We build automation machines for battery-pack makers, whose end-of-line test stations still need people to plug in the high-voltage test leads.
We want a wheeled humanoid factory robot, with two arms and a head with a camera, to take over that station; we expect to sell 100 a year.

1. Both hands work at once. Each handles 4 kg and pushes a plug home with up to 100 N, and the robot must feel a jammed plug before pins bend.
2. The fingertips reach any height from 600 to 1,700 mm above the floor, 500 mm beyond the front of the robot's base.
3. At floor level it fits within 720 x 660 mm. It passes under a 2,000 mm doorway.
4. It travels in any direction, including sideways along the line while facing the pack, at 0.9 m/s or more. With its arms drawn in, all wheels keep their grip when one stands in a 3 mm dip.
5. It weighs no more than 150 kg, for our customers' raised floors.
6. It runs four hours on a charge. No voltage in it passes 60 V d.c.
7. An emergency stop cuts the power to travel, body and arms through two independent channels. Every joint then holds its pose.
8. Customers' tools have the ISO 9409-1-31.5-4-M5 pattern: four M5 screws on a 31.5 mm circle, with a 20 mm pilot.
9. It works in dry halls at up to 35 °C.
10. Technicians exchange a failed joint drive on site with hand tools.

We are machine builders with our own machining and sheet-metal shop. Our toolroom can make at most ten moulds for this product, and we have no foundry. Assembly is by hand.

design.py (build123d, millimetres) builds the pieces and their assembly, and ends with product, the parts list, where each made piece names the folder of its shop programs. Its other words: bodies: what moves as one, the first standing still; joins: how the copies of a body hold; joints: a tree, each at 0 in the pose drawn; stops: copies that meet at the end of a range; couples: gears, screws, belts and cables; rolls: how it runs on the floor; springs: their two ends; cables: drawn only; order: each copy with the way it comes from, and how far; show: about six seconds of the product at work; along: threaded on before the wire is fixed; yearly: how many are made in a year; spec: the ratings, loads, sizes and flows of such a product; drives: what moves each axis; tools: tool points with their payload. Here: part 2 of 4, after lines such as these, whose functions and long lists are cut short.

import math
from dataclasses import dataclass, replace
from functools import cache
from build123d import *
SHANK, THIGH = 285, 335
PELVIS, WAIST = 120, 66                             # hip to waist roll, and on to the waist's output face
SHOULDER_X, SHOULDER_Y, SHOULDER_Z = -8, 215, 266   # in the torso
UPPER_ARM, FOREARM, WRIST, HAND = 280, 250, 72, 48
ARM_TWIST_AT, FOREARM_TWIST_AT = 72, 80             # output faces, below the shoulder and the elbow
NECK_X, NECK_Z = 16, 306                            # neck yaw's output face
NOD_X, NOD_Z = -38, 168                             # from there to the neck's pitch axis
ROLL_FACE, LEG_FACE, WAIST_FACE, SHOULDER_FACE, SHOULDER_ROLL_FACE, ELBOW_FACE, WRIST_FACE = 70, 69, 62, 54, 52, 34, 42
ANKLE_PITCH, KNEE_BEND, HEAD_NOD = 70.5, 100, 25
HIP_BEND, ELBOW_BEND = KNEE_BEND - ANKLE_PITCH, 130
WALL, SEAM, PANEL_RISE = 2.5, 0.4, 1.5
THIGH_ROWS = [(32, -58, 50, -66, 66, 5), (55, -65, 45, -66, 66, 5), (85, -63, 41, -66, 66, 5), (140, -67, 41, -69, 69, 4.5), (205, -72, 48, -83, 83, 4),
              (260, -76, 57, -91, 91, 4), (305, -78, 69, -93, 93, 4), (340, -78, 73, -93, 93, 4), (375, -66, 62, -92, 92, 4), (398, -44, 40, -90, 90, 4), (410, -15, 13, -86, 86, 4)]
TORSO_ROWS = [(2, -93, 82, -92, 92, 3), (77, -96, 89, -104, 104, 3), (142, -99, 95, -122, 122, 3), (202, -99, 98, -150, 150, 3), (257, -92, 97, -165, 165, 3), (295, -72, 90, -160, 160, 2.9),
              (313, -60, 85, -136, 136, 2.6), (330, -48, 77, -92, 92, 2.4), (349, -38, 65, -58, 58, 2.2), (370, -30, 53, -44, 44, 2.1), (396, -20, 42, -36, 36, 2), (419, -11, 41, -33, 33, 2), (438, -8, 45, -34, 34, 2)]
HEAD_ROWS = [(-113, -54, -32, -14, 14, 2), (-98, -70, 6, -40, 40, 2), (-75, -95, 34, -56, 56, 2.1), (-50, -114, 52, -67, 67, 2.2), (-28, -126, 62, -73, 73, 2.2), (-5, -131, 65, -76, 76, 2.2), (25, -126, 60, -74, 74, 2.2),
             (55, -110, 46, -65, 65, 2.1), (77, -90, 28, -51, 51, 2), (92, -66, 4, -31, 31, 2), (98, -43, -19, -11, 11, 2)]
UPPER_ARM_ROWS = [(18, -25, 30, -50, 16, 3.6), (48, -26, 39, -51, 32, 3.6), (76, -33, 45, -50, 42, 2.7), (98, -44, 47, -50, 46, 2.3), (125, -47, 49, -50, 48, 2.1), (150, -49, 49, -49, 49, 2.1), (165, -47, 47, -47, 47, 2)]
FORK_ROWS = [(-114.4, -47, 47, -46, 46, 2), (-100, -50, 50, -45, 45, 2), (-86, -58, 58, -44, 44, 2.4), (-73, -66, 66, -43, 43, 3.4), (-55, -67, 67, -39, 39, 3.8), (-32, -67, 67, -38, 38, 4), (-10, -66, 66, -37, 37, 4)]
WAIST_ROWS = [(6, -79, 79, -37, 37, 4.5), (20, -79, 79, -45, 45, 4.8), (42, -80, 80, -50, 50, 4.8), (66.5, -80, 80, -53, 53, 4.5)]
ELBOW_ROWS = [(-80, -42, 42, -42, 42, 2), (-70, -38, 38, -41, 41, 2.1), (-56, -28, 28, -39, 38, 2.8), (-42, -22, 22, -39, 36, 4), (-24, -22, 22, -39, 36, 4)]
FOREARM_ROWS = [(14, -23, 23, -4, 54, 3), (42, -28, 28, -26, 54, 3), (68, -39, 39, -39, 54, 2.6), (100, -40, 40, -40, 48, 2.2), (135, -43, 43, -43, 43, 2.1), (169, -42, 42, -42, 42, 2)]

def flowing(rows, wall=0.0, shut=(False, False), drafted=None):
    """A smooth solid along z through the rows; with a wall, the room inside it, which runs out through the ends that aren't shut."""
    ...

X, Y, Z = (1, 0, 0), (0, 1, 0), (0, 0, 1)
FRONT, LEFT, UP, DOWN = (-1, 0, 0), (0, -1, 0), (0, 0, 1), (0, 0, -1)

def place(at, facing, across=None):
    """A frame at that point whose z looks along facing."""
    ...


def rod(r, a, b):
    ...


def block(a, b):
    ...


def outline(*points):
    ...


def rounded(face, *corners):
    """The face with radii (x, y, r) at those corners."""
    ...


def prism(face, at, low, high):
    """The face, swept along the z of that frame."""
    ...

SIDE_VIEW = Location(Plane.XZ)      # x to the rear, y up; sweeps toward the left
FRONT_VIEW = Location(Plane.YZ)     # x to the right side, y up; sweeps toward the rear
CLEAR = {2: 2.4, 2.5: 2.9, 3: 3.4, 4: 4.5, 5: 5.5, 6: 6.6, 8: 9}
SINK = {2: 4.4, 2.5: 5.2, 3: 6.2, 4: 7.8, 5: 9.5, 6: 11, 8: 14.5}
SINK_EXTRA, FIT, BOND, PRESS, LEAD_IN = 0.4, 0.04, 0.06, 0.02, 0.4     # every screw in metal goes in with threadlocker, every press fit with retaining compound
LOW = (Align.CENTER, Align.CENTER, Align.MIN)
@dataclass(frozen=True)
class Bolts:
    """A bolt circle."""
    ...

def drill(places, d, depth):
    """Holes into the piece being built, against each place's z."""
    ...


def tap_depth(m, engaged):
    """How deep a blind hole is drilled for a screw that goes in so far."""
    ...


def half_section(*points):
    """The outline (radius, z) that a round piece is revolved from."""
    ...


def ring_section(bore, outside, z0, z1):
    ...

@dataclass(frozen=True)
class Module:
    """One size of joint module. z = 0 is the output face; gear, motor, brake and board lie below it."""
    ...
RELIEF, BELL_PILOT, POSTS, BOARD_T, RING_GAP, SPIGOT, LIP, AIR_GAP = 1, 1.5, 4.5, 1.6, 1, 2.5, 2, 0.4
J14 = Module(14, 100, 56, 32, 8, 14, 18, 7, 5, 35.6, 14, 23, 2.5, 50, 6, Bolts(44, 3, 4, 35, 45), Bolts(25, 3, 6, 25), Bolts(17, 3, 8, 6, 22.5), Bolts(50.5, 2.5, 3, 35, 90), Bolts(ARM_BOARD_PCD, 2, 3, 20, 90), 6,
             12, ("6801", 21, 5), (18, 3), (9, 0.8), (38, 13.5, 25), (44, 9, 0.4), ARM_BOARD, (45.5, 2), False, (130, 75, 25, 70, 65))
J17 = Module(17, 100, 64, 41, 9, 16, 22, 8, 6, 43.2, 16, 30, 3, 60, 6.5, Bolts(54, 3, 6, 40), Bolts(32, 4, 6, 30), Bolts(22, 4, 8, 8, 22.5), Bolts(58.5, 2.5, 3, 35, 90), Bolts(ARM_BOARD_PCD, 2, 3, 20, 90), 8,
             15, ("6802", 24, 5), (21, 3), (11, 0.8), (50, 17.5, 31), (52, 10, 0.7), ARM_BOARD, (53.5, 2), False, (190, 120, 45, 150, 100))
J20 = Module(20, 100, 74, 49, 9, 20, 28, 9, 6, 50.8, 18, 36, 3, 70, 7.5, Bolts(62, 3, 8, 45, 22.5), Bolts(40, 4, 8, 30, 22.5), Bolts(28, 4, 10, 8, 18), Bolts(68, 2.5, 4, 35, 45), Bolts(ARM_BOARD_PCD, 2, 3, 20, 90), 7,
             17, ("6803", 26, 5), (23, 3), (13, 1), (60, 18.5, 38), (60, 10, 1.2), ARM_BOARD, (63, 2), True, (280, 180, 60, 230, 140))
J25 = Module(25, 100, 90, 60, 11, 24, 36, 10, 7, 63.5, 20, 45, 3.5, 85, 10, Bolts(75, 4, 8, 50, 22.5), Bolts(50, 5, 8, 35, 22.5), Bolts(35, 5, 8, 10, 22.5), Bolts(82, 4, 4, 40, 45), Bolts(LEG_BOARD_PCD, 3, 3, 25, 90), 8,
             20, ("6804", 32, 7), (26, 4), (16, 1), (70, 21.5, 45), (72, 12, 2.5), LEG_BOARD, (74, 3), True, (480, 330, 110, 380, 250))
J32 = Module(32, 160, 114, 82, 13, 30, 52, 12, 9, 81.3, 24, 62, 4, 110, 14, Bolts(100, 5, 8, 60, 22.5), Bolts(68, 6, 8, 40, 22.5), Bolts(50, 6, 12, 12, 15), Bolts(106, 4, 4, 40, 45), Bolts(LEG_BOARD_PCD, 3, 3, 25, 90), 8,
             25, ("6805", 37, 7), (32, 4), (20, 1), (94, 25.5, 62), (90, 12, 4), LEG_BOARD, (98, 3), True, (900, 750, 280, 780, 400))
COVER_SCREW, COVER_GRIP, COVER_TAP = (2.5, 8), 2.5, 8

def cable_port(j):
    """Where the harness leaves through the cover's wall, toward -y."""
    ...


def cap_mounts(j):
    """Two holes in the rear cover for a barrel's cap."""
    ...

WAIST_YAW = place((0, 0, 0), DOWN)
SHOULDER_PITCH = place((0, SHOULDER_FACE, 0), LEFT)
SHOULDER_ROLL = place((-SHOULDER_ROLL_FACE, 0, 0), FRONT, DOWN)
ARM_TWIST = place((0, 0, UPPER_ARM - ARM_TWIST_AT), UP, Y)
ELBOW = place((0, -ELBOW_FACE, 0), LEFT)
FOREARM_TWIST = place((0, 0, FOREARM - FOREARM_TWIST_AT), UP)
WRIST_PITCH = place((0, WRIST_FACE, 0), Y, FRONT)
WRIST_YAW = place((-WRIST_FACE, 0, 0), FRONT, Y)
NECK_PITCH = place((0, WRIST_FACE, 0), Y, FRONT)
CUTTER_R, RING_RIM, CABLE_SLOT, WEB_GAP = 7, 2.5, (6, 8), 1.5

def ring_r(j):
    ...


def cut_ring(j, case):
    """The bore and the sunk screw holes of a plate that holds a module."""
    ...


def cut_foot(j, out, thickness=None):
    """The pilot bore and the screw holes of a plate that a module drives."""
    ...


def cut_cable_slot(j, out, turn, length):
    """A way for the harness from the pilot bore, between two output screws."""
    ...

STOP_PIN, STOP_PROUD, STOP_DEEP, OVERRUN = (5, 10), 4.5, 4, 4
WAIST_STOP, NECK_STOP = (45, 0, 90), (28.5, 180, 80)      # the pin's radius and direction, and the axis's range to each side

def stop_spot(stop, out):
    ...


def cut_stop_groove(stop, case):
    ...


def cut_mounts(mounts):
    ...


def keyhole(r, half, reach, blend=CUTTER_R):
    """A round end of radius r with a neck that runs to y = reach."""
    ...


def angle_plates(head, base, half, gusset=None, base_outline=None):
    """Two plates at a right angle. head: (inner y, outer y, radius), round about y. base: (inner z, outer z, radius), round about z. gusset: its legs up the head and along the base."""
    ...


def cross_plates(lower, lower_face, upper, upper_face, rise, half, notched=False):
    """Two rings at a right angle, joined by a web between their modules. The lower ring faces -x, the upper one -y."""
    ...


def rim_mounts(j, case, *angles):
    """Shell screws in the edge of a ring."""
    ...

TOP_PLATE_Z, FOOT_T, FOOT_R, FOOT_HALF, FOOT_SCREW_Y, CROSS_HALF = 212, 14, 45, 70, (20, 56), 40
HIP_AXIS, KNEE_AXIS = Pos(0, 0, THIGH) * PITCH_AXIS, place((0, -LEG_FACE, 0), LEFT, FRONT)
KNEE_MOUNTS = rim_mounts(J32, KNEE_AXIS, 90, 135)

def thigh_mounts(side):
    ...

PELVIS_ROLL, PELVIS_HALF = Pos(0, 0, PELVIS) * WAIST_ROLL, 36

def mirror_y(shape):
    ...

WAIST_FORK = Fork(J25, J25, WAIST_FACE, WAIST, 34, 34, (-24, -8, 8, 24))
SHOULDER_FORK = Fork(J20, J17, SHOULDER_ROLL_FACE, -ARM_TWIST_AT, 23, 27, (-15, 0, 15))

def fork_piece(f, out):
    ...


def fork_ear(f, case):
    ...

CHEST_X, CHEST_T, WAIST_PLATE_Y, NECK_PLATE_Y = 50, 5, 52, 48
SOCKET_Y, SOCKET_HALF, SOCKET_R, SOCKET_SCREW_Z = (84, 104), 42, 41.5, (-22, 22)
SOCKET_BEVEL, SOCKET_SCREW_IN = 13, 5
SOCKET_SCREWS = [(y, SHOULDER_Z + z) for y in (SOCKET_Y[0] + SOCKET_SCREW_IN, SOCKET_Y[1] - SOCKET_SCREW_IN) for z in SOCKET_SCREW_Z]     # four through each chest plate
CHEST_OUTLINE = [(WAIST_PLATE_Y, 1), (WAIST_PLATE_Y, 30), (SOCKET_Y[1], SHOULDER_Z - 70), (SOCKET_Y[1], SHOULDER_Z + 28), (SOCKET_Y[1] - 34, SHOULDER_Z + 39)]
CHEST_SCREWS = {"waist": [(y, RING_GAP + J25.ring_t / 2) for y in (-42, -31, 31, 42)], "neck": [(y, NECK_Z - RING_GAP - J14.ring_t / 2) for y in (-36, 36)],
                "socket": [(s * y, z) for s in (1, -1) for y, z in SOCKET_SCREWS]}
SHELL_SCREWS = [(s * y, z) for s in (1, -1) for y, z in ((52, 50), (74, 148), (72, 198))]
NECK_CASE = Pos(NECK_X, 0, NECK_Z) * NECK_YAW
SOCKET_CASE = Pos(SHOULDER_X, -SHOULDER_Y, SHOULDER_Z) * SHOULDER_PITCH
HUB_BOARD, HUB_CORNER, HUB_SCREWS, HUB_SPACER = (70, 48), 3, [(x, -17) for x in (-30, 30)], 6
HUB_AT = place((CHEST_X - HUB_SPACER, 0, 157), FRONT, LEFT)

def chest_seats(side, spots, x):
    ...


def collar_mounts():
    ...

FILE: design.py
def chest_plate_outline():
    """As the laser cuts it, with its windows."""
    whole = outline(*CHEST_OUTLINE, *[(-y, z) for y, z in reversed(CHEST_OUTLINE)])
    windows = [[(-30, 30), (30, 30), (56, 130), (-56, 130)], [(-56, 150), (56, 150), (70, 240), (70, 284), (-70, 284), (-70, 240)]]
    return Face(whole.outer_wire(), [rounded(outline(*w), *[(*p, 8) for p in w]).outer_wire() for w in windows])


def make_chest_plate():
    with BuildPart() as plate:
        extrude(Plane.YZ.offset(CHEST_X) * chest_plate_outline(), CHEST_T, dir=X)
        drill(chest_seats(1, CHEST_SCREWS["waist"] + CHEST_SCREWS["socket"], CHEST_X + CHEST_T), CLEAR[4], CHEST_T)
        drill(chest_seats(1, CHEST_SCREWS["neck"], CHEST_X + CHEST_T), CLEAR[3], CHEST_T)
        drill(chest_seats(1, SHELL_SCREWS, CHEST_X + CHEST_T), COVER_SCREW[0], CHEST_T)
        drill([HUB_AT * Pos(*p, -HUB_SPACER) for p in HUB_SCREWS], 3, CHEST_T)
    return plate.part


def make_waist_plate():
    with BuildPart() as plate:
        with BuildSketch(Plane.XY.offset(RING_GAP)):
            Rectangle(2 * CHEST_X, 2 * WAIST_PLATE_Y)
        extrude(amount=J25.ring_t)
        cut_ring(J25, WAIST_YAW)
        cut_stop_groove(WAIST_STOP, WAIST_YAW)
        drill([p for s in (1, -1) for p in chest_seats(s, CHEST_SCREWS["waist"], CHEST_X)], 4, tap_depth(4, 7))
    return plate.part


def make_neck_plate():
    with BuildPart() as plate:
        with BuildSketch(Plane.XY.offset(NECK_Z - J14.flange_t)):
            Rectangle(2 * CHEST_X, 2 * NECK_PLATE_Y)
        extrude(amount=J14.ring_t)
        cut_ring(J14, NECK_CASE)
        cut_stop_groove(NECK_STOP, NECK_CASE)
        drill([p for s in (1, -1) for p in chest_seats(s, CHEST_SCREWS["neck"], CHEST_X)], 3, tap_depth(3, 7))
        drill(collar_mounts(), COVER_SCREW[0], J14.ring_t)
    return plate.part


def make_shoulder_socket():
    """Drawn as the left one; the right one is the same piece turned over about x."""
    nose = SHOULDER_Y - SHOULDER_FACE - RING_GAP
    with BuildPart() as socket:
        with BuildSketch(Plane.XZ.offset(SOCKET_Y[0])) as block_end:
            with Locations((0, SHOULDER_Z)):
                Rectangle(2 * CHEST_X, 2 * SOCKET_HALF)
            chamfer(block_end.vertices(), SOCKET_BEVEL)
        extrude(amount=SOCKET_Y[1] - SOCKET_Y[0])
        with BuildSketch(Plane.XZ.offset(SOCKET_Y[0])):
            with Locations((SHOULDER_X, SHOULDER_Z)):
                Circle(SOCKET_R)
        extrude(amount=nose - SOCKET_Y[0])
        drill([place((SHOULDER_X, -SOCKET_Y[0], SHOULDER_Z), Y)], J20.od + 1, nose - SOCKET_Y[0] - J20.ring_t)
        cut_ring(J20, SOCKET_CASE)
        drill([p for s in (1, -1) for p in chest_seats(s, [(-y, z) for y, z in SOCKET_SCREWS], CHEST_X)], 4, tap_depth(4, 7))
    return socket.part


# ---- neck and head
POST_D, POST_TOP, POST_BOLTS, NECK_BASE_T = 19, NOD_Z - 37, Bolts(13.5, 2.5, 3, 12, 60), 6
CAMERA_SEAT, HEAD_CAMERA = 67, (25, 90, 25)


def make_neck_post():
    r, bore = NECK_STOP[0] + STOP_PIN[0], J14.tube_bore / 2
    with BuildPart() as post:
        revolve(half_section((J14.pilot_d / 2, 0), (r, 0), (r, J14.grip), (POST_D / 2, J14.grip), (POST_D / 2, POST_TOP), (bore, POST_TOP), (bore, SPIGOT + 0.5), (J14.pilot_d / 2, SPIGOT + 0.5)), Axis.Z)
        drill(J14.output.on(J14.grip), CLEAR[J14.output.m], J14.grip)
        drill([stop_spot(NECK_STOP, Pos(0, 0, J14.grip))], STOP_PIN[0] + 0.1, J14.grip)
        drill(POST_BOLTS.on(POST_TOP), POST_BOLTS.m, tap_depth(POST_BOLTS.m, POST_BOLTS.length - NECK_BASE_T))
    return post.part


NOD_CASE = Pos(NOD_X, 0, NOD_Z) * NECK_PITCH


def make_neck_bracket():
    y1, top = WRIST_FACE - RING_GAP, POST_TOP + NECK_BASE_T
    with BuildPart() as bracket:
        extrude(Pos(NOD_X, 0, NOD_Z) * (Plane.XZ.offset(-y1) * keyhole(ring_r(J14), 14, POST_TOP - NOD_Z)), J14.ring_t, dir=LEFT)
        base = outline((NOD_X - 14, y1), (NOD_X - 14, y1 - 14), (-6, -12), (12, -12), (12, 6), (NOD_X + 14, y1 - 12), (NOD_X + 14, y1))
        extrude(Plane.XY.offset(POST_TOP) * rounded(base, (-6, -12, 10), (12, -12, 10), (12, 6, 10), (NOD_X + 14, y1 - 12, CUTTER_R)), NECK_BASE_T, dir=UP)
        cut_ring(J14, NOD_CASE)
        drill([Pos(0, 0, top)], J14.tube_bore, NECK_BASE_T)
        drill(POST_BOLTS.on(top), CLEAR[POST_BOLTS.m], NECK_BASE_T)
    return bracket.part


def head_mounts(visor):
    return [place((x, WRIST_FACE + J14.grip, z), Y) for x, z in (((-44, 9), (-58, -9)) if visor else ((6, 23), (23, 6)))]


def head_camera_seats(x):
    return [place((x, y, 0), X) for y in (-22.5, 22.5)]


def make_head_carrier():
    """It looks along -x."""
    plates = angle_plates((WRIST_FACE, WRIST_FACE + J14.grip, 29), (CAMERA_SEAT - 6, CAMERA_SEAT, 0), 15, (8, 8), keyhole(15, 15, WRIST_FACE + J14.grip + 16).moved(Pos(0, -16)))
    with BuildPart() as carrier:
        add([Rot(0, -90, 0) * s for s in plates])
        cut_foot(J14, NECK_PITCH)
        drill(head_camera_seats(6 - CAMERA_SEAT), CLEAR[3], 6)
        drill(head_mounts(True) + head_mounts(False), COVER_SCREW[0], J14.grip)
    return carrier.part


# ---- arm
def shoulder_mounts(up):
    ring, foot = rim_mounts(J20, SHOULDER_ROLL, 180 if up > 0 else 0)[0], place((0, SHOULDER_FACE - J20.grip / 2, up * SHOULDER_FOOT_R), (0, 0, up))
    return [ring, foot]


SHOULDER_FOOT_R, SHOULDER_HALF = 32, 27


def make_shoulder_bracket():
    x = SHOULDER_ROLL_FACE - RING_GAP
    plates = angle_plates((x - J20.ring_t, x, ring_r(J20)), (SHOULDER_FACE - J20.grip, SHOULDER_FACE, SHOULDER_FOOT_R), SHOULDER_HALF)
    with BuildPart() as bracket:
        add([place((0, 0, 0), Y, DOWN) * s for s in plates])
        cut_foot(J20, SHOULDER_PITCH)
        cut_ring(J20, SHOULDER_ROLL)
        cut_mounts(shoulder_mounts(1) + shoulder_mounts(-1))
    return bracket.part


def make_shoulder_fork():
    return fork_piece(SHOULDER_FORK, SHOULDER_ROLL)


def make_shoulder_ear():
    return fork_ear(SHOULDER_FORK, SHOULDER_ROLL)


@dataclass(frozen=True)
class Sleeve:
    """A turned tube round a twist module, and the yoke that closes it. Heights are in the frame of the next cross axis."""
    module: Module
    next: Module
    top: float          # the module's output face
    length: float
    od: float
    face: float         # y of the next output face
    head_r: float
    half: float
    gusset: tuple
    panel_turn: float   # where the panels look, in degrees from x
    screw_z: tuple      # of each shell's two screws
    recess: tuple       # where the wall is turned thin

    bore = property(lambda s: s.module.od + 1.5)
    bottom = property(lambda s: s.top - s.length)
    bolts = property(lambda s: Bolts((s.od + s.bore) / 2, 3, 4, 14, 45))

    def mounts(self, angle):
        return [Rot(0, 0, angle) * place((self.od / 2, 0, z), X) for z in self.screw_z]

    def cap_mounts(self):
        s = math.copysign(1, self.face)
        return [place((0, self.face + s * self.next.grip, 0), (0, s, 0), Z) * p for p in Bolts(2 * self.head_r - 9, 2.5, 3, 8, 60).on(0)]


SLEEVE_WALL, YOKE_T = 2.5, 7
UPPER_SLEEVE = Sleeve(J17, J17, UPPER_ARM - ARM_TWIST_AT, 104, 78, -ELBOW_FACE, 41, 16, (34, 20), -65, (156, 110), (162, 194))
FORE_SLEEVE = Sleeve(J14, J14, FOREARM - FOREARM_TWIST_AT, 94, 70, WRIST_FACE, 28, 15, (20, 16), 0, (156, 112), (118, 150))


def sleeve_tube(s, case, turns):
    j, r, bore, z1, c = s.module, s.od / 2, s.bore / 2, s.top - RING_GAP, LEAD_IN
    with BuildPart() as tube:
        revolve(half_section((j.ring_bore / 2, z1), (r - c, z1), (r, z1 - c), (r, s.bottom), (bore + c, s.bottom), (bore, s.bottom + c), (bore, z1 - j.ring_t), (j.ring_bore / 2, z1 - j.ring_t)), Axis.Z)
        revolve(ring_section(s.bore + 2 * SLEEVE_WALL, s.od, *s.recess), Axis.Z, mode=Mode.SUBTRACT)
        cut_ring(j, case)
        drill(s.bolts.on(s.bottom, -1), s.bolts.m, tap_depth(s.bolts.m, s.bolts.length - YOKE_T))
        drill([m for a in turns for k in range(4) for m in s.mounts(a + 90 * k)], COVER_SCREW[0], r - bore + 0.5)
    return tube.part


def sleeve_yoke(s, out):
    side = math.copysign(1, s.face)
    head, inner = (s.face, s.face + side * s.next.grip, s.head_r), s.bottom - YOKE_T
    with BuildPart() as yoke:
        add(angle_plates(head, (inner, s.bottom, s.od / 2), s.half, s.gusset))
        cut_foot(s.next, out)
        cut_cable_slot(s.next, out, 90, inner - s.gusset[0] - 9)
        drill([Pos(0, -side * 8, s.bottom)], 14, YOKE_T)
        drill(s.bolts.on(s.bottom), CLEAR[s.bolts.m], YOKE_T)
        drill(s.cap_mounts(), COVER_SCREW[0], s.next.grip)
    return yoke.part


def make_upper_arm_tube():
    return sleeve_tube(UPPER_SLEEVE, ARM_TWIST, (UPPER_SLEEVE.panel_turn, -UPPER_SLEEVE.panel_turn))


def make_elbow_yoke():
    return sleeve_yoke(UPPER_SLEEVE, ELBOW)


def make_forearm_tube():
    return sleeve_tube(FORE_SLEEVE, FOREARM_TWIST, (FORE_SLEEVE.panel_turn,))


def make_wrist_yoke():
    return sleeve_yoke(FORE_SLEEVE, WRIST_PITCH)


ELBOW_HALF, ELBOW_FOOT_R, ELBOW_GUSSET = 14, 18, (28, 5)      # the neck thickens toward its foot
J14_THICK_FOOT = replace(J14, grip=11, output=replace(J14.output, length=30))     # the forearm's module under the elbow bracket
ELBOW_FOOT = place((0, 0, -FOREARM_TWIST_AT), UP)


def elbow_mounts(side):
    y = RING_GAP - ELBOW_FACE + J17.ring_t / 2
    return [Rot(0, -side * 30, 0) * place((side * ring_r(J17), y, 0), (side, 0, 0)), place((side * ELBOW_HALF, y, -62), (side, 0, 0))]


def make_elbow_bracket():
    y = RING_GAP - ELBOW_FACE
    with BuildPart() as bracket:
        add(angle_plates((y + J17.ring_t, y, ring_r(J17)), (J14_THICK_FOOT.grip - FOREARM_TWIST_AT, -FOREARM_TWIST_AT, ELBOW_FOOT_R), ELBOW_HALF, ELBOW_GUSSET))
        cut_ring(J17, ELBOW)
        cut_foot(J14_THICK_FOOT, ELBOW_FOOT)
        cut_mounts(elbow_mounts(1) + elbow_mounts(-1))
    return bracket.part


WRIST_HALF = 17
WRIST_YAW_CASE = Pos(0, 0, -WRIST) * WRIST_YAW


def make_wrist_cross():
    with BuildPart() as cross:
        add([Pos(0, 0, -WRIST) * mirror_y(s) for s in cross_plates(J14, WRIST_FACE, J14, WRIST_FACE, WRIST, WRIST_HALF, True)])
        cut_ring(J14, WRIST_PITCH)
        cut_ring(J14, WRIST_YAW_CASE)
    return cross.part


TOOL_BOLTS, TOOL_PILOT, TOOL_PIN = Bolts(31.5, 5, 4, 16, 45), 20, 5      # ISO 9409-1-31.5-4-M5, with its H7 recess and pin hole
FLANGE_T, FLANGE_R = 9, 27


def hand_cap_mounts():
    return [place((-WRIST_FACE - J14.grip, 0, 0), FRONT, DOWN) * p for p in Bolts(2 * FORE_SLEEVE.head_r - 9, 2.5, 3, 8, 60).on(0)]


def make_tool_flange():
    plates = angle_plates((WRIST_FACE, WRIST_FACE + J14.grip, FORE_SLEEVE.head_r), (FLANGE_T - HAND, -HAND, FLANGE_R), FORE_SLEEVE.half)
    with BuildPart() as flange:
        add([Rot(0, 0, 90) * s for s in plates])
        cut_foot(J14, WRIST_YAW)
        cut_cable_slot(J14, WRIST_YAW, 90, HAND - FLANGE_T - 4)
        drill([place((0, 0, -HAND), DOWN)], TOOL_PILOT, FLANGE_T)
        drill(TOOL_BOLTS.on(-HAND, -1), TOOL_BOLTS.m, FLANGE_T)
        drill([place((TOOL_BOLTS.pcd / 2, 0, -HAND), DOWN)], TOOL_PIN, 5)
        drill(hand_cap_mounts(), COVER_SCREW[0], J14.grip)
    return flange.part


# ---------------------------------------------------------------- shells: moulded in ABS or sintered from nylon, and painted
BOSS_R, FAR = 4.2, 400


def screw_bosses(mounts, length=70, into=0.0):
    return [m * rod(BOSS_R, (0, 0, -into), (0, 0, length)) for m in mounts]

def screw_holes(mounts, length=75):
    """A clearance hole, and a counterbore for the head from outside."""
    m = COVER_SCREW[0]
    hole = Solid.revolve(half_section((0, -1.5), (CLEAR[m] / 2, -1.5), (CLEAR[m] / 2, COVER_GRIP), (SINK[m] / 2, COVER_GRIP), (SINK[m] / 2, length), (0, length)), 360, Axis.Z)
    return [at * hole for at in mounts]


def largest(shape):
    return max(shape.solids(), key=lambda s: s.volume)


def hollowed(outer, room, mounts=(), seat=None):
    """The outer body less its room, with a boss and a sunk screw at each mount. seat: the round piece that the bosses are shaped to."""
    if mounts:
        bosses = screw_bosses(mounts, into=1.0 if seat else 0.0)
        room = room.cut(*[largest(b.cut(seat)) for b in bosses] if seat else bosses)
        return largest(outer.cut(room).cut(*screw_holes(mounts)))
    return largest(outer.cut(room))


def half_space(facing, at=0.0):
    """All that lies beyond the plane at that distance."""
    return place([at * v for v in facing], facing) * block((-FAR, -FAR, 0), (FAR, FAR, FAR))


def spun(face, at=Location()):
    return at * Solid.revolve(Plane.XZ * face, 360, Axis.Z)


def cup_body(r, z0, z1, end_r, cone, edge=2.0):
    """The section of a barrel from z0 to z1 whose end is a cone to a flat of radius end_r."""
    s = math.copysign(1, z1 - z0)
    return rounded(outline((0, z0), (r, z0), (r, z1 - s * cone), (end_r, z1), (0, z1)), (r, z1 - s * cone, edge), (end_r, z1, edge))


# ---- drafted shells: chest, back, thighs, fork covers and the leg and wrist barrels are moulded; knee cover, waist barrel and collar are drawn the same way, and sintered
DRAFT, LEAST_DRAFT = (math.tan(math.radians(a)) for a in (1.2, 0.6))


@dataclass
class Moulding:
    """The cavity forms the body, the core takes the room out of it, and pins sink the wells. parting: a frame on the parting face, with z along the pull."""
    body: Solid
    room: Solid
    wells: list
    parting: Location


def make_shell(maker, *args):
    shell = maker(*args)
    with BuildPart() as piece:
        add(shell.body)
        add(shell.room, mode=Mode.SUBTRACT)
        for well in shell.wells:
            add(well, mode=Mode.SUBTRACT)
    return largest(piece.part)


def tapered(r, z0, z1, at=Location(), draft=LEAST_DRAFT):
    """A round of radius r at z0, which narrows toward z1."""
    return at * Solid.revolve(half_section((0, z0), (r, z0), (r - draft * abs(z1 - z0), z1), (0, z1)), 360, Axis.Z)


def leaning(facing, at, parting, draft=DRAFT):
    """All beyond a plane that passes the parting face at that distance; it leans back, so that what is left narrows along the pull."""
    pull = Plane(parting).z_dir
    return place(Vector(facing) * at + pull * pull.dot(parting.position), tuple((Vector(facing) + pull * draft).normalized()), tuple(pull.cross(Vector(facing)))) * block((-2 * FAR, -2 * FAR, 0), (2 * FAR, 2 * FAR, FAR))


def below(parting):
    return parting * block((-2 * FAR, -2 * FAR, -FAR), (2 * FAR, 2 * FAR, 0))


def with_bosses(rooms, mounts, length=80):
    room = rooms[0].fuse(*rooms[1:]) if len(rooms) > 1 else rooms[0]
    return largest(room.cut(*[tapered(BOSS_R, 0, length, m, -LEAST_DRAFT) for m in mounts]))


def screw_wells(mounts, length=90, into=0.0):
    hole, sink = CLEAR[COVER_SCREW[0]] / 2, SINK[COVER_SCREW[0]] / 2
    well = Solid.revolve(half_section((0, -into), (hole, -into), (hole, COVER_GRIP), (sink, COVER_GRIP), (sink + LEAST_DRAFT * length, length), (0, length)), 360, Axis.Z)
    return [m * well for m in mounts]


# ---- barrels round the modules of ankle, knee, hip, waist and wrist; each slides on from its module's rear
LEG_BARREL_R, WAIST_BARREL_R, WRIST_BARREL_R, WRIST_CAP, ON_RING = 63, 51, 37, (52, 32, 7), 0.2
BARREL_PARTING = place((0, 0, -RING_GAP), DOWN)


def hood(j, r, half, web_side, mounts, notch):
    """A barrel with a skirt down to the web of its cross piece, which lies toward web_side. notch: its half width and its distance from the axis, for the neck of the ring."""
    turn, length, bore = Rot(0, 0, -90 * web_side), j.span - 2, ring_r(j) + ON_RING

    def skirted(r, width, z0, z1):
        sides = [leaning(facing, width, BARREL_PARTING, LEAST_DRAFT) for facing in (X, FRONT)]
        return tapered(r, z0, z1).fuse(turn * block((-r, 0, z0), (r, r + 5, z1)).cut(*sides))

    body = skirted(r, half + 6, -RING_GAP, -length).cut(leaning((web_side, 0, 0), j.od / 2 + 1.2, BARREL_PARTING, LEAST_DRAFT))
    gap = turn * block((-notch[0], notch[1], 0), (notch[0], r + 5, -j.flange_t - 0.5)).cut(leaning(LEFT, -notch[1], BARREL_PARTING, 3 * DRAFT))
    room = skirted(bore + LEAST_DRAFT * (j.flange_t + 1), half + 6 + bore - r, 1, -length - 1).fuse(gap)
    return Moulding(largest(body), largest(room), [*screw_wells(mounts, 12, -ON_RING + 1), cable_port(j) * rod(6, (0, 0, 0), (0, 0, 16))], BARREL_PARTING)


def leg_barrel():
    return hood(J32, LEG_BARREL_R, CROSS_HALF, -1, rim_mounts(J32, Location(), 90, -90), (CROSS_HALF + 11, 36))


def waist_barrel():
    return hood(J25, WAIST_BARREL_R, PELVIS_HALF, 1, rim_mounts(J25, Location(), 90, -90), (CROSS_HALF + 5, 26))


def knee_cover():
    parting = place((0, RING_GAP - LEG_FACE, 0), Y)
    gap = block((-49, -80, 30), (36, -44, 80)).cut(*[leaning(facing, at, parting, 2 * DRAFT) for facing, at in ((FRONT, 49), (X, 36), (DOWN, -30))])
    room = tapered(ring_r(J32) + ON_RING + LEAST_DRAFT * (J32.flange_t + 1), -2, 2 * LEG_FACE, parting).fuse(gap)
    return Moulding(tapered(LEG_BARREL_R, 0, 2 * LEG_FACE - 3, parting), room, [*screw_wells(KNEE_MOUNTS, 12, -ON_RING + 1), KNEE_AXIS * cable_port(J32) * rod(6, (0, 0, 0), (0, 0, 16))], parting)


def wrist_barrel():
    """In the frame of a wrist module whose cross piece lies toward -y."""
    r, end, mid, web = WRIST_BARREL_R, -WRIST_FACE - WRIST_CAP[0], WRIST / 2 - SEAM / 2, J14.od / 2 + 1.2

    def cup(inset):
        top, rim, cone = inset - RING_GAP, r - inset + LEAST_DRAFT * (end + WRIST_CAP[2]), WRIST_CAP[2] - inset / 2
        flat = (WRIST_CAP[1] - inset / 2, end + inset)
        barrel = spun(rounded(outline((0, top), (r - inset, top), (rim, flat[1] + cone), flat, (0, flat[1])), (rim, flat[1] + cone, 2 - inset / 2), (*flat, 2 - inset / 2)))
        x0, x1, z = 29 - inset, 28 - inset, inset - 72
        return barrel.fuse(prism(rounded(outline((-x0, top), (x0, top), (x1, z), (-x1, z)), (x1, z, 12 - inset), (-x1, z, 12 - inset)), SIDE_VIEW, 0, mid + 1 + inset))

    gap = block((-WRIST_FACE, 3 - web, 0), (WRIST_FACE, -mid - 3, -WRIST_FACE - WRIST_HALF - 1)).cut(leaning(Y, 1.3 - web, BARREL_PARTING))
    return Moulding(largest(cup(0).cut(leaning(LEFT, mid, BARREL_PARTING, LEAST_DRAFT))), with_bosses([cup(WALL), gap], cap_mounts(J14)), screw_wells(cap_mounts(J14)), BARREL_PARTING)


# ---- thigh
HIP_SLOT = [(-100, 266), (-42, 266), (0, THIGH), (100, 357), (100, 450), (-100, 450)]
LAP_R, LAP_Z = 49, 251      # a notch for the waist cover when the hip is fully bent


def thigh_shell(side):
    parting = place((0, side * SEAM / 2, 0), (0, side, 0))
    drafted = lambda x, y, z, middle, a, b: (x - (x - middle) / a * DRAFT * (side * y - 0.8 * b), y)
    body = flowing(THIGH_ROWS, drafted=drafted).cut(below(parting), leaning(DOWN, -THIGH_ROWS[0][0] - 0.2, parting), leaning(UP, THIGH_ROWS[-1][0] + 1, parting))
    slot = Solid.extrude_taper(Pos(0, side * (LEG_FACE + 1), 0) * SIDE_VIEW * outline(*HIP_SLOT), (0, -side * (LEG_FACE + 3), 0), -0.6)
    rooms = [flowing(THIGH_ROWS, WALL, (False, True), drafted).cut(leaning(UP, THIGH_ROWS[-1][0] + 1 - WALL, parting)), slot, tapered(LEG_BARREL_R + SEAM + LEAST_DRAFT * LEG_FACE, -2, 100, parting),
             rod(LAP_R, (-PELVIS, 0, LAP_Z - 5), (-PELVIS, 0, LAP_Z + 25)).cut(leaning(DOWN, -LAP_Z, parting))]
    return Moulding(largest(body), with_bosses(rooms, thigh_mounts(side)), screw_wells(thigh_mounts(side)), parting)


# ---- forks
SADDLE = (70, -2)    # the scoop under the shoulder: its radius and centre


def fork_cover(f, rows, cap, barrel_r, open_to, *scoops):
    """The front half: a cap over the ear, and a saddle that runs to the next link. cap: radius, outer face, edge radius."""
    r, x, edge = cap
    gap, s, parting = f.face + 0.4, math.copysign(1, f.drop), place((-SEAM / 2, 0, 0), FRONT)
    drafted = lambda x, y, z, middle, a, b: (x, y + y / b * DRAFT * (x + a / 2))
    ear = lambda inset: spun(rounded(outline((0, f.face - 2), (r - inset, f.face - 2), (r - inset - 0.5, x - inset), (0, x - inset)), (r - inset - 0.5, x - inset, edge - inset)), place((0, 0, 0), FRONT))
    body = flowing(rows, drafted=drafted).cut(below(parting), leaning((0, 0, s), abs(rows[-(s > 0)][0]) - 0.01, parting, LEAST_DRAFT)).fuse(ear(0))
    mouth = block((-gap, -80, s * (open_to + 5)), (2, 80, -s * 80)).cut(leaning((0, 0, s), open_to + DRAFT * gap, parting))
    rooms = [flowing(rows, WALL, drafted=drafted), ear(WALL), tapered(barrel_r + LEAST_DRAFT * gap, -2, gap, place((0, 0, 0), FRONT)), mouth, *scoops]
    return Moulding(largest(body), with_bosses(rooms, f.mounts(False)), screw_wells(f.mounts(False)), parting)


def shoulder_fork_cover():
    scoop = rod(SADDLE[0], (0, -80, SADDLE[1]), (0, 80, SADDLE[1])) & block((-SHOULDER_FORK.face, -80, -120), (2, 80, -40))
    return fork_cover(SHOULDER_FORK, FORK_ROWS, (50, 71, 13), SHOULDER_R + 2, 53, scoop)


def waist_cover():
    return fork_cover(WAIST_FORK, WAIST_ROWS, (47, 82, 9), WAIST_BARREL_R + 3, 36)


# ---- torso
COLLAR_Z, COLLAR_TOP, STOP_AT, STOP_PAD, STOP_LEAD = 298, ((-8, 417), (46, 433)), (99, 267), (16, 3), (-36, 16)


def torso_skin(side, wall=0.0):
    """Up to the shoulders it is widest at the seam between chest (-1) and back (1); the collar (0) follows both."""
    def drafted(x, y, z, middle, a, b):
        share = min(max((COLLAR_Z + 60 - z) / 60, 0), 1)
        x += share * (SHOULDER_X - middle) * (1 - ((x - middle) / a) ** 2)
        return x, y - share * y / b * DRAFT * (side * (x - SHOULDER_X) if side else abs(x - SHOULDER_X))

    return flowing(TORSO_ROWS, wall, drafted=drafted)


def shoulder_holes():
    return [rod(SOCKET_R + 0.6, (SHOULDER_X, s * 100, SHOULDER_Z), (SHOULDER_X, s * 200, SHOULDER_Z)) for s in (1, -1)]


def torso_shell(side):
    parting, floor, mounts = place((SHOULDER_X + side * SEAM / 2, 0, 0), (side, 0, 0)), TORSO_ROWS[0][0] + 0.1, chest_seats(side, SHELL_SCREWS, CHEST_X + CHEST_T)
    body = torso_skin(side).cut(below(parting), leaning(UP, COLLAR_Z - SEAM / 2, parting, LEAST_DRAFT), leaning(DOWN, -floor, parting),
                                *[leaning((0, s, 0), SHOULDER_Y - SHOULDER_FACE - 2, parting) for s in (1, -1)])
    waist_hole = block((-CHEST_X - CHEST_T - 5, -60, 0), (CHEST_X + CHEST_T + 5, 60, 8)).cut(*[leaning((0, s, 0), WAIST_PLATE_Y + 2, parting) for s in (1, -1)])
    rooms, wells = [largest(torso_skin(side, WALL).cut(leaning(DOWN, -floor - WALL, parting))), waist_hole, *shoulder_holes()], screw_wells(mounts)
    if side > 0:
        pad, (r, t) = place((STOP_AT[0], 0, STOP_AT[1]), FRONT), STOP_PAD
        body, rooms = body.fuse(tapered(r, 0, 12, pad, -4 * DRAFT)), [*rooms, tapered(r - WALL, t, 14, pad, -4 * DRAFT)]
        wells += [pad * rod(8.2, (0, 0, -5), (0, 0, t)), rod(3, (70, *STOP_LEAD), (110, *STOP_LEAD)).cut(rooms[0])]
    return Moulding(largest(body), with_bosses(rooms, mounts), wells, parting)


def collar():
    """Sintered, as its flared neck would not leave a mould."""
    (x0, z0), (x1, z1) = COLLAR_TOP
    parting = Pos(0, 0, COLLAR_Z + SEAM / 2)
    top = prism(outline((2 * x0 - x1, 2 * z0 - z1), (2 * x1 - x0, 2 * z1 - z0), (2 * x1 - x0, 480), (2 * x0 - x1, 480)), SIDE_VIEW, -80, 80)
    return Moulding(largest(torso_skin(0).cut(below(parting), top)), with_bosses([torso_skin(0, WALL), *shoulder_holes()], collar_mounts(), 110), screw_wells(collar_mounts(), 120), parting)


# ---- head; its shells are drawn as it nods, with z upright
HEAD_UNDERSIDE = [(-70, -114.5), (-1, -83), (64, 1), (90, 35), (120, -140), (-70, -140)]
VISOR_SEAM = [(-140, 78), (-104, 57), (-73, 37), (-45, 15), (-26, -10), (-6, -42), (6, -75), (12, -110)]
NOTCH, NOTCH_R, CAMERA_WINDOW, NAPE_SLOT = (-113, -51), 22, (72, 14), (15, 13)
NODDING = Rot(0, -HEAD_NOD, 0)


def visor_side(more):
    seam = Edge.make_spline([Vector(x + more, z + more / 2) for x, z in VISOR_SEAM])
    return prism(Face(Wire([seam, *Wire.make_polygon([seam @ 1, (12, -150, 0), (-160, -150, 0), (-160, 78, 0), seam @ 0], close=False).edges()])), SIDE_VIEW, -100, 100)


def head_shell(visor):
    notch = lambda r: rod(r, (NOTCH[0], -100, NOTCH[1]), (NOTCH[0], 100, NOTCH[1]))
    outer, room = flowing(HEAD_ROWS), flowing(HEAD_ROWS, WALL, (False, True))
    outer, room = (largest(outer.cut(notch(NOTCH_R)) & visor_side(-SEAM / 2)), room.cut(notch(NOTCH_R + WALL))) if visor else (largest(outer.cut(visor_side(SEAM / 2))), room)
    return largest(hollowed(outer, room, [NODDING * m for m in head_mounts(visor)]).cut(prism(outline(*HEAD_UNDERSIDE), SIDE_VIEW, -100, 100)))


def make_helmet():
    with BuildPart() as helmet:
        add(head_shell(False))
        add(block((40, -NAPE_SLOT[0], -40), (90, NAPE_SLOT[0], NAPE_SLOT[1])), mode=Mode.SUBTRACT)   # room for the neck when it looks up
    return largest(helmet.part)


def make_visor():
    with BuildPart() as visor:
        add(head_shell(True))
        with BuildSketch(Plane(NODDING * place((-CAMERA_SEAT - HEAD_CAMERA[0], 0, 0), FRONT))):
            SlotOverall(*CAMERA_WINDOW)
        extrude(amount=20, mode=Mode.SUBTRACT)
    return largest(visor.part)


# ---- shoulder
SHOULDER_R, SHOULDER_END_R, SHOULDER_NECK, SHOULDER_JOIN = 58, 50, 38, (-8, -46)


def make_shoulder_shell(up):
    x, y = SHOULDER_ROLL_FACE - 1, SHOULDER_FACE - 0.4

    def body(inset, past):
        crown = Edge.make_three_point_arc((SHOULDER_END_R - inset, -x - past), (SHOULDER_R - inset, 0), (SHOULDER_END_R - inset, x - inset))
        barrel = spun(Face(Wire([crown, *Wire.make_polygon([crown @ 1, (0, x - inset, 0), (0, -x - past, 0), crown @ 0], close=False).edges()])), place((0, 0, 0), X))
        neck = outline((0, SHOULDER_END_R - 1 - inset), (0, inset + 1 - SHOULDER_END_R), (y + past, inset - SHOULDER_NECK), (y + past, SHOULDER_NECK - inset))
        plan = rounded(outline((-x - past, -1), (x - 1 - inset, -1), (x - 1 - inset, y - inset), (-x - past, y - inset)), (x - 1 - inset, y - inset, 18 - inset))
        plan = (plan + oblong(-x - past, 0, SHOULDER_FOOT_R + 1.5, y + past)).faces()[0] if past else plan
        return largest(barrel.fuse(prism(neck, FRONT_VIEW, -60, 60) & prism(plan, Location(), -60, 60)))

    join = rod(4, (*SHOULDER_JOIN, 0), (*SHOULDER_JOIN, up * 60))
    with BuildPart() as shell:
        add(hollowed(largest(body(0, 0).cut(half_space((0, 0, -up)))), body(WALL, 1).cut(join), shoulder_mounts(up)))
        add(rod(J20.od / 2 + 1, (0, 0, 0), (SHOULDER_ROLL_FACE, 0, 0)), mode=Mode.SUBTRACT)
        if up > 0:
            add(screw_holes([Pos(*SHOULDER_JOIN, 0)]), mode=Mode.SUBTRACT)
        else:
            drill([Pos(*SHOULDER_JOIN, 0)], 2, 9)
    return shell.part


# ---- upper arm and forearm: two dark shells, and a silver panel in each gap between them
# a panel's outline: degrees round the limb, z
UPPER_PANEL = [(-62, 180), (-58, 152), (-44, 128), (-37, 94), (-29, 68), (-3, 57), (27, 70), (40, 94), (52, 126), (60, 152), (62, 180)]
FORE_PANEL = [(-64, 180), (-62, 150), (-56, 116), (-48, 84), (-33, 72), (-4, 84), (26, 102), (48, 124), (60, 150), (64, 180)]


def panel_window(points, angle, more=0.0):
    """A wedge from the limb's axis outward, so that the panel's edges are square."""
    middle = sum(z for _, z in points) / len(points)
    line = Edge.make_spline([Vector(a + math.copysign(1.3 * more, a) * (abs(a) > 10), z - more * (z < middle)) for a, z in points])
    spots = [line @ (k / 24) for k in range(25)]
    edges = [Edge.make_spline([Vector(x, x * math.tan(math.radians(p.X)), p.Y) for p in spots], parameters=list(range(25))) for x in (5, 65)]
    return Rot(0, 0, angle) * Solid.make_loft([Wire([e, Edge.make_line(e @ 1, e @ 0)]) for e in edges], ruled=True)


def tube_of(s):
    return rod(s.od / 2, (0, 0, s.bottom), (0, 0, s.top))


def panel_windows(s, points, more):
    """Both panels have the same outline, seen from one side."""
    return [panel_window(points, s.panel_turn, more), panel_window([(-u, z) for u, z in reversed(points)], s.panel_turn + 180, more)]


def limb_panel(s, rows, points, which):
    proud = [(z, x0 - PANEL_RISE, x1 + PANEL_RISE, y0 - PANEL_RISE, y1 + PANEL_RISE, n) for z, x0, x1, y0, y1, n in rows]
    return hollowed(largest(flowing(proud) & panel_windows(s, points, 0)[which]), flowing(rows, WALL - 1), s.mounts(s.panel_turn + 180 * which), tube_of(s))


def limb_shell(s, rows, points, which, clear, dent=None):
    angle = s.panel_turn + 90 + 180 * which
    outer = flowing(rows).cut(Rot(0, 0, angle) * half_space(FRONT, -SEAM / 2), *clear)
    return largest(hollowed(largest(outer), largest(flowing(rows, WALL).cut(dent)) if dent else flowing(rows, WALL), s.mounts(angle), tube_of(s)).cut(*panel_windows(s, points, SEAM)))


def handed(shape, side):
    """The right arm's links are the left one's turned half round, so its shells are mirrored about x = 0."""
    return shape if side == "left" else shape.mirror(Plane.YZ)


ELBOW_R, ELBOW_CAP, ELBOW_END, EAR_CAP = 45, (64, 32, 15), 68, (33, 55, 28, 5)
CROOK_R, CROOK_Z = 46.2, 54        # above CROOK_Z the upper arm's shell is dented for the elbow, below it open


def elbow_crook(more=0.0):
    """The room that the elbow's neck and the forearm take when it is fully bent."""
    edge = [(CROOK_R + more, -FOREARM / 2), (CROOK_R + more, -FOREARM_TWIST_AT), *[(x1 + 1 + more, z) for z, _, x1, *_ in ELBOW_ROWS[1:]]]
    return Rot(0, ELBOW_BEND, 0) * prism(outline((0, 0), (0, -FOREARM / 2), *edge).mirror(Plane.YZ), SIDE_VIEW, -46, 44)


@cache
def upper_arm_shell(which):
    return limb_shell(UPPER_SLEEVE, UPPER_ARM_ROWS, UPPER_PANEL, which, [rod(ELBOW_R + 0.8, (0, -80, 0), (0, 80, 0)), elbow_crook()], elbow_crook(WALL).cut(half_space(DOWN, -CROOK_Z)))


@cache
def upper_arm_panel(which):
    return largest(limb_panel(UPPER_SLEEVE, UPPER_ARM_ROWS, UPPER_PANEL, which).cut(elbow_crook()))


def make_upper_arm_shell(which, side):
    with BuildPart() as shell:
        add(handed(upper_arm_shell(which), side))
    return shell.part


def make_upper_arm_panel(which, side):
    with BuildPart() as panel:
        add(handed(upper_arm_panel(which), side))
    return panel.part


def make_forearm_shell(which):
    clear = [rod(WRIST_BARREL_R + 1.5, (0, -80, 0), (0, WRIST_FACE, 0)).fuse(rod(EAR_CAP[0] + SEAM, (0, 0, 0), (0, 80, 0)))]
    with BuildPart() as shell:
        add(limb_shell(FORE_SLEEVE, FOREARM_ROWS, FORE_PANEL, which, clear))
    return shell.part


def make_forearm_panel(which):
    with BuildPart() as panel:
        add(limb_panel(FORE_SLEEVE, FOREARM_ROWS, FORE_PANEL, which))
    return panel.part


def ear_cap(s, r, depth, end_r, cone):
    """Over the round head of a yoke, with a notch for its neck."""
    at, side = place((0, 0, 0), (0, math.copysign(1, s.face), 0)), math.copysign(1, s.face)
    z0 = abs(s.face) + 0.4
    cap = hollowed(spun(cup_body(r, z0, depth, end_r, cone), at), spun(cup_body(r - WALL, z0 - 1, depth - WALL, end_r - 1.2, cone - 1.2, 1), at), s.cap_mounts())
    return largest(cap.cut(block((-s.half - 5, side * (z0 - 1), 10), (s.half + 5, s.face + side * (s.next.grip + 0.4), 60))))


def make_elbow_cap():
    with BuildPart() as cap:
        add(ear_cap(UPPER_SLEEVE, ELBOW_R, *ELBOW_CAP))
    return cap.part


def make_wrist_cap():
    with BuildPart() as cap:
        add(ear_cap(FORE_SLEEVE, *EAR_CAP))
    return cap.part


def make_elbow_shell(side):
    barrel = lambda inset, past: spun(cup_body(ELBOW_R - inset, RING_GAP - ELBOW_FACE - past, ELBOW_END - inset, ELBOW_R - 6 - inset / 2, 5 - inset / 2, 3), place((0, 0, 0), Y))
    outer = largest(barrel(0, 0).fuse(flowing(ELBOW_ROWS)).cut(half_space((-side, 0, 0), -SEAM / 2)))
    with BuildPart() as shell:
        add(hollowed(outer, largest(barrel(WALL, 1).fuse(flowing(ELBOW_ROWS, WALL))), elbow_mounts(side)))
        add(rod(ELBOW_R + 1, (0, -80, 0), (0, RING_GAP - ELBOW_FACE + 0.2, 0)), mode=Mode.SUBTRACT)
    return largest(shell.part)


# ---------------------------------------------------------------- bent sheet
@dataclass
class Leaf:
    """A flat part of a bent sheet, its outer face on z = 0. folds: (a, b, angle, leaf) along edges that have the metal on their left."""
    face: Face
    folds: tuple = ()


def fold_frame(a, b):
    along = (Vector(*b) - Vector(*a)).normalized()
    return Location(Plane((Vector(*a) + Vector(*b)) / 2, x_dir=-along, z_dir=Z))


def folded(leaf, at, t):
    """The solids of a sheet that is bent with an inner radius of its thickness."""
    solids = [prism(leaf.face, at, 0, t)]
    for a, b, angle, child in leaf.folds:
        edge, half = at * fold_frame(a, b), math.dist(a, b) / 2
        cut_face = Face(Wire.make_polygon([(-half, 0, 0), (half, 0, 0), (half, 0, t), (-half, 0, t)]))
        centre = 2 * t if angle > 0 else -t
        solids += [edge * Solid.revolve(cut_face, abs(angle), Axis((0, 0, centre), X if angle > 0 else FRONT)), *folded(child, edge * Pos(0, 0, centre) * Rot(angle, 0, 0) * Pos(0, 0, -centre), t)]
    return solids


def setback(angle, t):
    return 2 * t * math.tan(math.radians(angle / 2))


def oblong(x0, y0, x1, y1):
    return outline((x0, y0), (x1, y0), (x1, y1), (x0, y1))


def pierced(face, *holes):
    """The face less round holes (x, y, d) and other faces."""
    return face.cut(*[Pos(h[0], h[1]) * Face(Wire.make_circle(h[2] / 2)) if isinstance(h, tuple) else h for h in holes]).faces().sort_by(SortBy.AREA)[-1]


# ---------------------------------------------------------------- base
BASE_X, BASE_Y, END_HALF, SIDE_HALF = 315, 295, 95, 115
DECK_Z, BEVEL, SKIRT_Z, SKIN_T, STEEL_T = 297, 22, 32, 2, 4
CHANNEL_Z, OPENING_X = DECK_Z - BEVEL, (6, 200)
FLOOR_Z, PLATE_T = 34, 12
ARCH, DECK_SCREW_Y, GRILLE_Z, GRILLE_RADII, GRILLE_SLOT = (88, 196), 53, 130, range(13, 70, 9), 5
CORNER = ((BASE_X + SIDE_HALF) / 2, (BASE_Y + END_HALF) / 2)
WHEELS = {"front left": (-1, -1), "rear left": (1, -1), "rear right": (1, 1), "front right": (-1, 1)}
WHEEL_FRAMES = {name: Pos(x * CORNER[0], y * CORNER[1]) * Rot(0, 0, math.degrees(math.atan2(y, x))) for name, (x, y) in WHEELS.items()}
POST_SPOTS = [(x, s * y) for x, y in ((-215, 80), (0, 85), (215, 80)) for s in (1, -1)]
SKIRT_SCREWS, END_SCREWS = (-80, 80), [(y, z) for y in (-60, 60) for z in (FLOOR_Z + PLATE_T / 2, TOP_PLATE_Z - PLATE_T / 2)]
LIDAR_X, LIDAR_SCREWS, LIDAR_SLOT = -255, [(x, y) for x in (-24, 24) for y in (-18, 18)], (-200, 18, 42, 11)
RADIO_AT, RADIO_SCREWS = (222, 122), (-16, 16)
DECK_FRAME = place((0, 0, DECK_Z), DOWN, X)


def grille_slots(y):
    """Rings, each broken by an upright spoke."""
    slots = []
    for r in GRILLE_RADII:
        ring = Face(Wire.make_circle(r + GRILLE_SLOT / 2), [Wire.make_circle(r - GRILLE_SLOT / 2)])
        slots += [Pos(0, y) * f for f in ring.cut(oblong(-2, -80, 2, 80)).faces()]
    return slots


def side_flap(a, b, lower_a, lower_b, side_face):
    """The bevel and the skirt that hang on the deck's edge from a to b."""
    back, slant = setback(45, SKIN_T), BEVEL * math.sqrt(2) - 2 * setback(45, SKIN_T)
    into = fold_frame(a, b).inverse()
    half, (x0, x1) = math.dist(a, b) / 2, sorted((into * Pos(*p)).position.X for p in (lower_a, lower_b))
    x0, x1, middle = x0 + 1.4, x1 - 1.4, (x0 + x1) / 2
    down = lambda z: CHANNEL_Z - back - z
    skirt, bevel = oblong((x0 - x1) / 2, 0, (x1 - x0) / 2, down(SKIRT_Z)), outline((-half, 0), (half, 0), (x1, slant), (x0, slant))
    if side_face:
        skirt = pierced(skirt, *grille_slots(down(GRILLE_Z)), *[(x, down(FLOOR_Z + PLATE_T / 2), CLEAR[4]) for x in SKIRT_SCREWS])
    else:
        skirt = pierced(skirt, rounded(oblong(-ARCH[0], down(ARCH[1]), ARCH[0], 300), (-ARCH[0], down(ARCH[1]), 3), (ARCH[0], down(ARCH[1]), 3)))
        bevel = pierced(bevel, *[(middle + s * DECK_SCREW_Y, slant / 2, CLEAR[4]) for s in (1, -1)])
    return a, b, 45, Leaf(bevel, [((x1, slant), (x0, slant), 45, Leaf(skirt))])


def side_cover_leaf(radio):
    """One half of the deck, seen from below."""
    inset, y0 = BEVEL + setback(45, SKIN_T), END_HALF - SKIN_T
    y1, x1 = BASE_Y - inset, SIDE_HALF - inset * math.tan(math.pi / 8)
    x0, nick = x1 + y1 - y0, 0.6
    deck = outline((-x0, y0), (x0, y0), (x1, y1), (-x1, y1))
    if radio:
        deck = pierced(deck, *[(-RADIO_AT[0] - x, RADIO_AT[1], CLEAR[3]) for x in RADIO_SCREWS], (-RADIO_AT[0], RADIO_AT[1], 9))
    return Leaf(deck, [side_flap((x0 - SKIN_T - nick, END_HALF + nick), (x1 + nick, y1 - nick), (BASE_X, END_HALF), (SIDE_HALF, BASE_Y), False),
                       side_flap((x1 - nick, y1), (nick - x1, y1), (SIDE_HALF, BASE_Y), (-SIDE_HALF, BASE_Y), True),
                       side_flap((-x1 - nick, y1 - nick), (nick + SKIN_T - x0, END_HALF + nick), (-SIDE_HALF, BASE_Y), (-BASE_X, END_HALF), False)])


def make_side_cover(radio):
    """Drawn as the left one; the right one is turned half round and carries the radio."""
    with BuildPart() as cover:
        add(folded(side_cover_leaf(radio), DECK_FRAME, SKIN_T))
    return cover.part


# panel parts on the rear cover: x, y or height, hole, distance of their two screws
CHARGE_SOCKET, LOOM_SOCKET, MAIN_SWITCH = (270, 52, 42, 56), (222, 52, 26, 38), (0, 130, 24, 48)
CHANNEL_FRAME = place((0, 0, CHANNEL_Z), DOWN, X)

def end_cover_leaf(rear):
    """The deck's channel and the end face, drawn as for the rear and seen from below."""
    back, half = setback(90, SKIN_T), END_HALF - 0.5
    x0, x1 = OPENING_X[1] if rear else -OPENING_X[0], BASE_X - back
    low = CHANNEL_Z - back - SKIRT_Z
    face = pierced(outline((back - half, 0), (half - back, 0), (half, 3), (half, low), (-half, low), (-half, 3)), *[(y, CHANNEL_Z - back - z, CLEAR[4]) for y, z in END_SCREWS])
    if rear:
        floor = [(x, -y + s * span / 2, CLEAR[3]) for x, y, _, span in (CHARGE_SOCKET, LOOM_SOCKET) for s in (1, -1)]
        x, y, side, _ = CHARGE_SOCKET
        floor += [(LOOM_SOCKET[0], -LOOM_SOCKET[1], LOOM_SOCKET[2]), Pos(x, -y) * oblong(-side / 2, -side / 2, side / 2, side / 2)]
        y, z, d, span = MAIN_SWITCH
        face = pierced(face, (y, CHANNEL_Z - back - z, d), *[(y + s * span / 2, CHANNEL_Z - back - z, CLEAR[3]) for s in (1, -1)])
    else:
        x, y, length, width = LIDAR_SLOT
        floor = [*[(-LIDAR_X + x, y, CLEAR[3]) for x, y in LIDAR_SCREWS], oblong(-x - length / 2, y - width / 2, -x + length / 2, y + width / 2)]
    flat, reach, high = half - back, (x1 - 3 - x0) / 2, BEVEL - 2 * SKIN_T - 0.3
    walls = [outline((-s * reach, 0), (s * reach, 0), (s * reach, high), (s * (high * math.sqrt(2) - reach), high)) for s in (1, -1)]
    return Leaf(pierced(oblong(x0, -flat, x1, flat), *floor), [((x0, -flat), (x1 - 3, -flat), -90, Leaf(walls[0])), ((x1 - 3, flat), (x0, flat), -90, Leaf(walls[1])), ((x1, -flat), (x1, flat), 90, Leaf(face))])


def make_end_cover(rear):
    with BuildPart() as cover:
        add(folded(end_cover_leaf(rear), CHANNEL_FRAME, SKIN_T))
    return cover.part


# ---- chassis
BRACKET_X, BRACKET_HALF, BRACKET_FOOT, BRACKET_SCREWS = -4, 65, 38, [(-31, y) for y in (-45, 45)]
BRACKET_FRAME = Location(Plane((BRACKET_X, 0, 0), x_dir=LEFT, z_dir=FRONT))


def deck_bracket_leaf():
    """In a wheel's frame: it stands on the top plate and holds the deck's bevel."""
    z0, z1, h = TOP_PLATE_Z + setback(90, STEEL_T), CHANNEL_Z - BRACKET_X - SKIN_T * math.sqrt(2) - setback(45, STEEL_T), BRACKET_HALF
    foot = pierced(oblong(-h, 0, h, BRACKET_FOOT - setback(90, STEEL_T)), *[(y, BRACKET_X - x - setback(90, STEEL_T), CLEAR[5]) for x, y in BRACKET_SCREWS])
    return Leaf(oblong(-h, z0, h, z1), [((h, z1), (-h, z1), 45, Leaf(oblong(-h, 0, h, 19))), ((-h, z0), (h, z0), 90, Leaf(foot))])


def deck_screw_seats(depth=0.0):
    return [place((-BEVEL / 2, s * DECK_SCREW_Y, CHANNEL_Z + BEVEL / 2), (1, 0, 1), Y) * Pos(0, 0, -depth) for s in (1, -1)]


def make_deck_bracket():
    with BuildPart() as bracket:
        add(folded(deck_bracket_leaf(), BRACKET_FRAME, STEEL_T))
        drill(deck_screw_seats(SKIN_T), 4, STEEL_T)
    return bracket.part


FAN, FAN_Y, FAN_SCREWS = (120, 25, 105), 261, [(x, 236) for x in (-45, 45)]
FAN_FRAME = Location(Plane((0, FAN_Y, 0), x_dir=X, z_dir=LEFT))


def fan_bracket_leaf():
    z0, h = FLOOR_Z + PLATE_T + setback(90, STEEL_T), FAN[0] / 2
    foot = pierced(oblong(-h, 0, h, 28), *[(x, FAN_Y - y - setback(90, STEEL_T), CLEAR[4]) for x, y in FAN_SCREWS])
    return Leaf(oblong(-h, z0, h, GRILLE_Z - FAN[2] / 2 + 7), [((-h, z0), (h, z0), 90, Leaf(foot))])


def fan_seats(y):
    return [place((s * FAN[2] / 2, y, GRILLE_Z - FAN[2] / 2), Y) for s in (1, -1)]


def make_fan_bracket():
    with BuildPart() as bracket:
        add(folded(fan_bracket_leaf(), FAN_FRAME, STEEL_T))
        drill(fan_seats(FAN_Y), 4, STEEL_T)
    return bracket.part


@dataclass(frozen=True)
class Unit:
    """A bought box with an ear at each end."""
    sold_as: str
    size: tuple
    at: tuple
    m: float
    grams: float
    finish: str

    def seats(self, z):
        x, y, z0 = self.at
        return [Pos(x + s * (self.size[0] / 2 + 7), y + k * (self.size[1] / 2 - 12), z0 + z) for s in (1, -1) for k in ((1, -1) if self.m > 4 else (s,))]


ON_FLOOR, EAR_T = FLOOR_Z + PLATE_T, 3
UNITS = {"Battery": Unit("LiFePO4 battery pack 48 V 40 Ah, 1920 Wh, 15 cells in series, with battery management, thermistors and fuse", (500, 116, 140), (0, 0, ON_FLOOR), 6, 16000, "#24405f paint"),
         "Computer": Unit("industrial computer with GPU module, CAN FD and Ethernet, 24 V 60 W", (120, 110, 70), (0, -165, ON_FLOOR), 4, 1500, "aluminium"),
         "Power unit": Unit("power distribution unit 48 V 80 A: two contactors, precharge, fuses, brake chopper set to 57 V", (120, 110, 80), (0, 165, ON_FLOOR), 4, 1400, "black plastic"),
         "Converter": Unit("DC converter 48 V to 24 V and 12 V, 300 W", (150, 80, 40), (0, 190, TOP_PLATE_Z), 4, 700, "aluminium"),
         "Safety controller": Unit("two-channel safety controller 24 V with radio stop input", (110, 80, 45), (0, -190, TOP_PLATE_Z), 4, 350, "#d9b800 plastic"),
         "Brake resistor": Unit("braking resistor 5 ohm 200 W", (110, 45, 25), (-195, -40, TOP_PLATE_Z), 4, 280, "aluminium"),
         "Inertial unit": Unit("inertial measurement unit, 24 V, CAN", (40, 40, 20), (-70, -40, TOP_PLATE_Z), 4, 60, "#c2601e paint")}


def make_unit(name):
    u = UNITS[name]
    length, width, height = u.size
    with BuildPart() as unit:
        Box(length, width, height, align=LOW)
        fillet(unit.edges().filter_by(Axis.X).group_by(Axis.Z)[-1], 4)
        Box(length + 28, width, EAR_T, align=LOW)
        drill([Pos(*[-v for v in u.at]) * s for s in u.seats(EAR_T)], CLEAR[u.m], EAR_T)
    return unit.part


def octagon(x, y, diagonal):
    """The base's outline, drawn in by so much at the ends, the sides and the diagonals."""
    reach, ex, ey = BASE_X + END_HALF - diagonal * math.sqrt(2), BASE_X - x, BASE_Y - y
    quarter = [(ex, reach - ex), (reach - ey, ey)]
    return outline(*quarter, *[(-a, b) for a, b in quarter[::-1]], *[(-a, -b) for a, b in quarter], *[(a, -b) for a, b in quarter[::-1]])


def xy(at):
    return at.position.X, at.position.Y


def end_seats(side, x, z):
    return [place((side * x, y, h), (side, 0, 0)) for y, h in END_SCREWS if z is None or abs(h - z) < PLATE_T]


def skirt_seats(side, y):
    return [place((x, side * y, FLOOR_Z + PLATE_T / 2), (0, side, 0)) for x in SKIRT_SCREWS]


def floor_plate_outline():
    holes = [(*p, CLEAR[8]) for p in POST_SPOTS] + [(*xy(f * Pos(*p)), CLEAR[6]) for f in WHEEL_FRAMES.values() for p in PIVOT_SCREWS]
    holes += [(*xy(f * Pos(*SPRING_AT)), 6) for f in WHEEL_FRAMES.values()]
    return octagon(SKIN_T, SKIN_T, 4), holes


def make_floor_plate():
    face, holes = floor_plate_outline()
    with BuildPart() as plate:
        extrude(Plane.XY.offset(FLOOR_Z) * face, PLATE_T, dir=UP)
        for x, y, d in holes:
            drill([Pos(x, y, ON_FLOOR)], d, PLATE_T)
        for u in UNITS.values():
            if u.at[2] == ON_FLOOR:
                drill(u.seats(0), u.m, PLATE_T)
        drill([Pos(x, s * y, ON_FLOOR) for x, y in FAN_SCREWS for s in (1, -1)], 4, PLATE_T)
        drill([p for s in (1, -1) for p in end_seats(s, BASE_X - SKIN_T, FLOOR_Z) + skirt_seats(s, BASE_Y - SKIN_T)], 4, tap_depth(4, 6))
    return plate.part


TOP_WINDOWS = [(-140, 20, -20, 75), (-70, 105, 70, 140), (-70, -140, 70, -105), (235, -60, 290, 60), (-290, -5, -235, 50)]
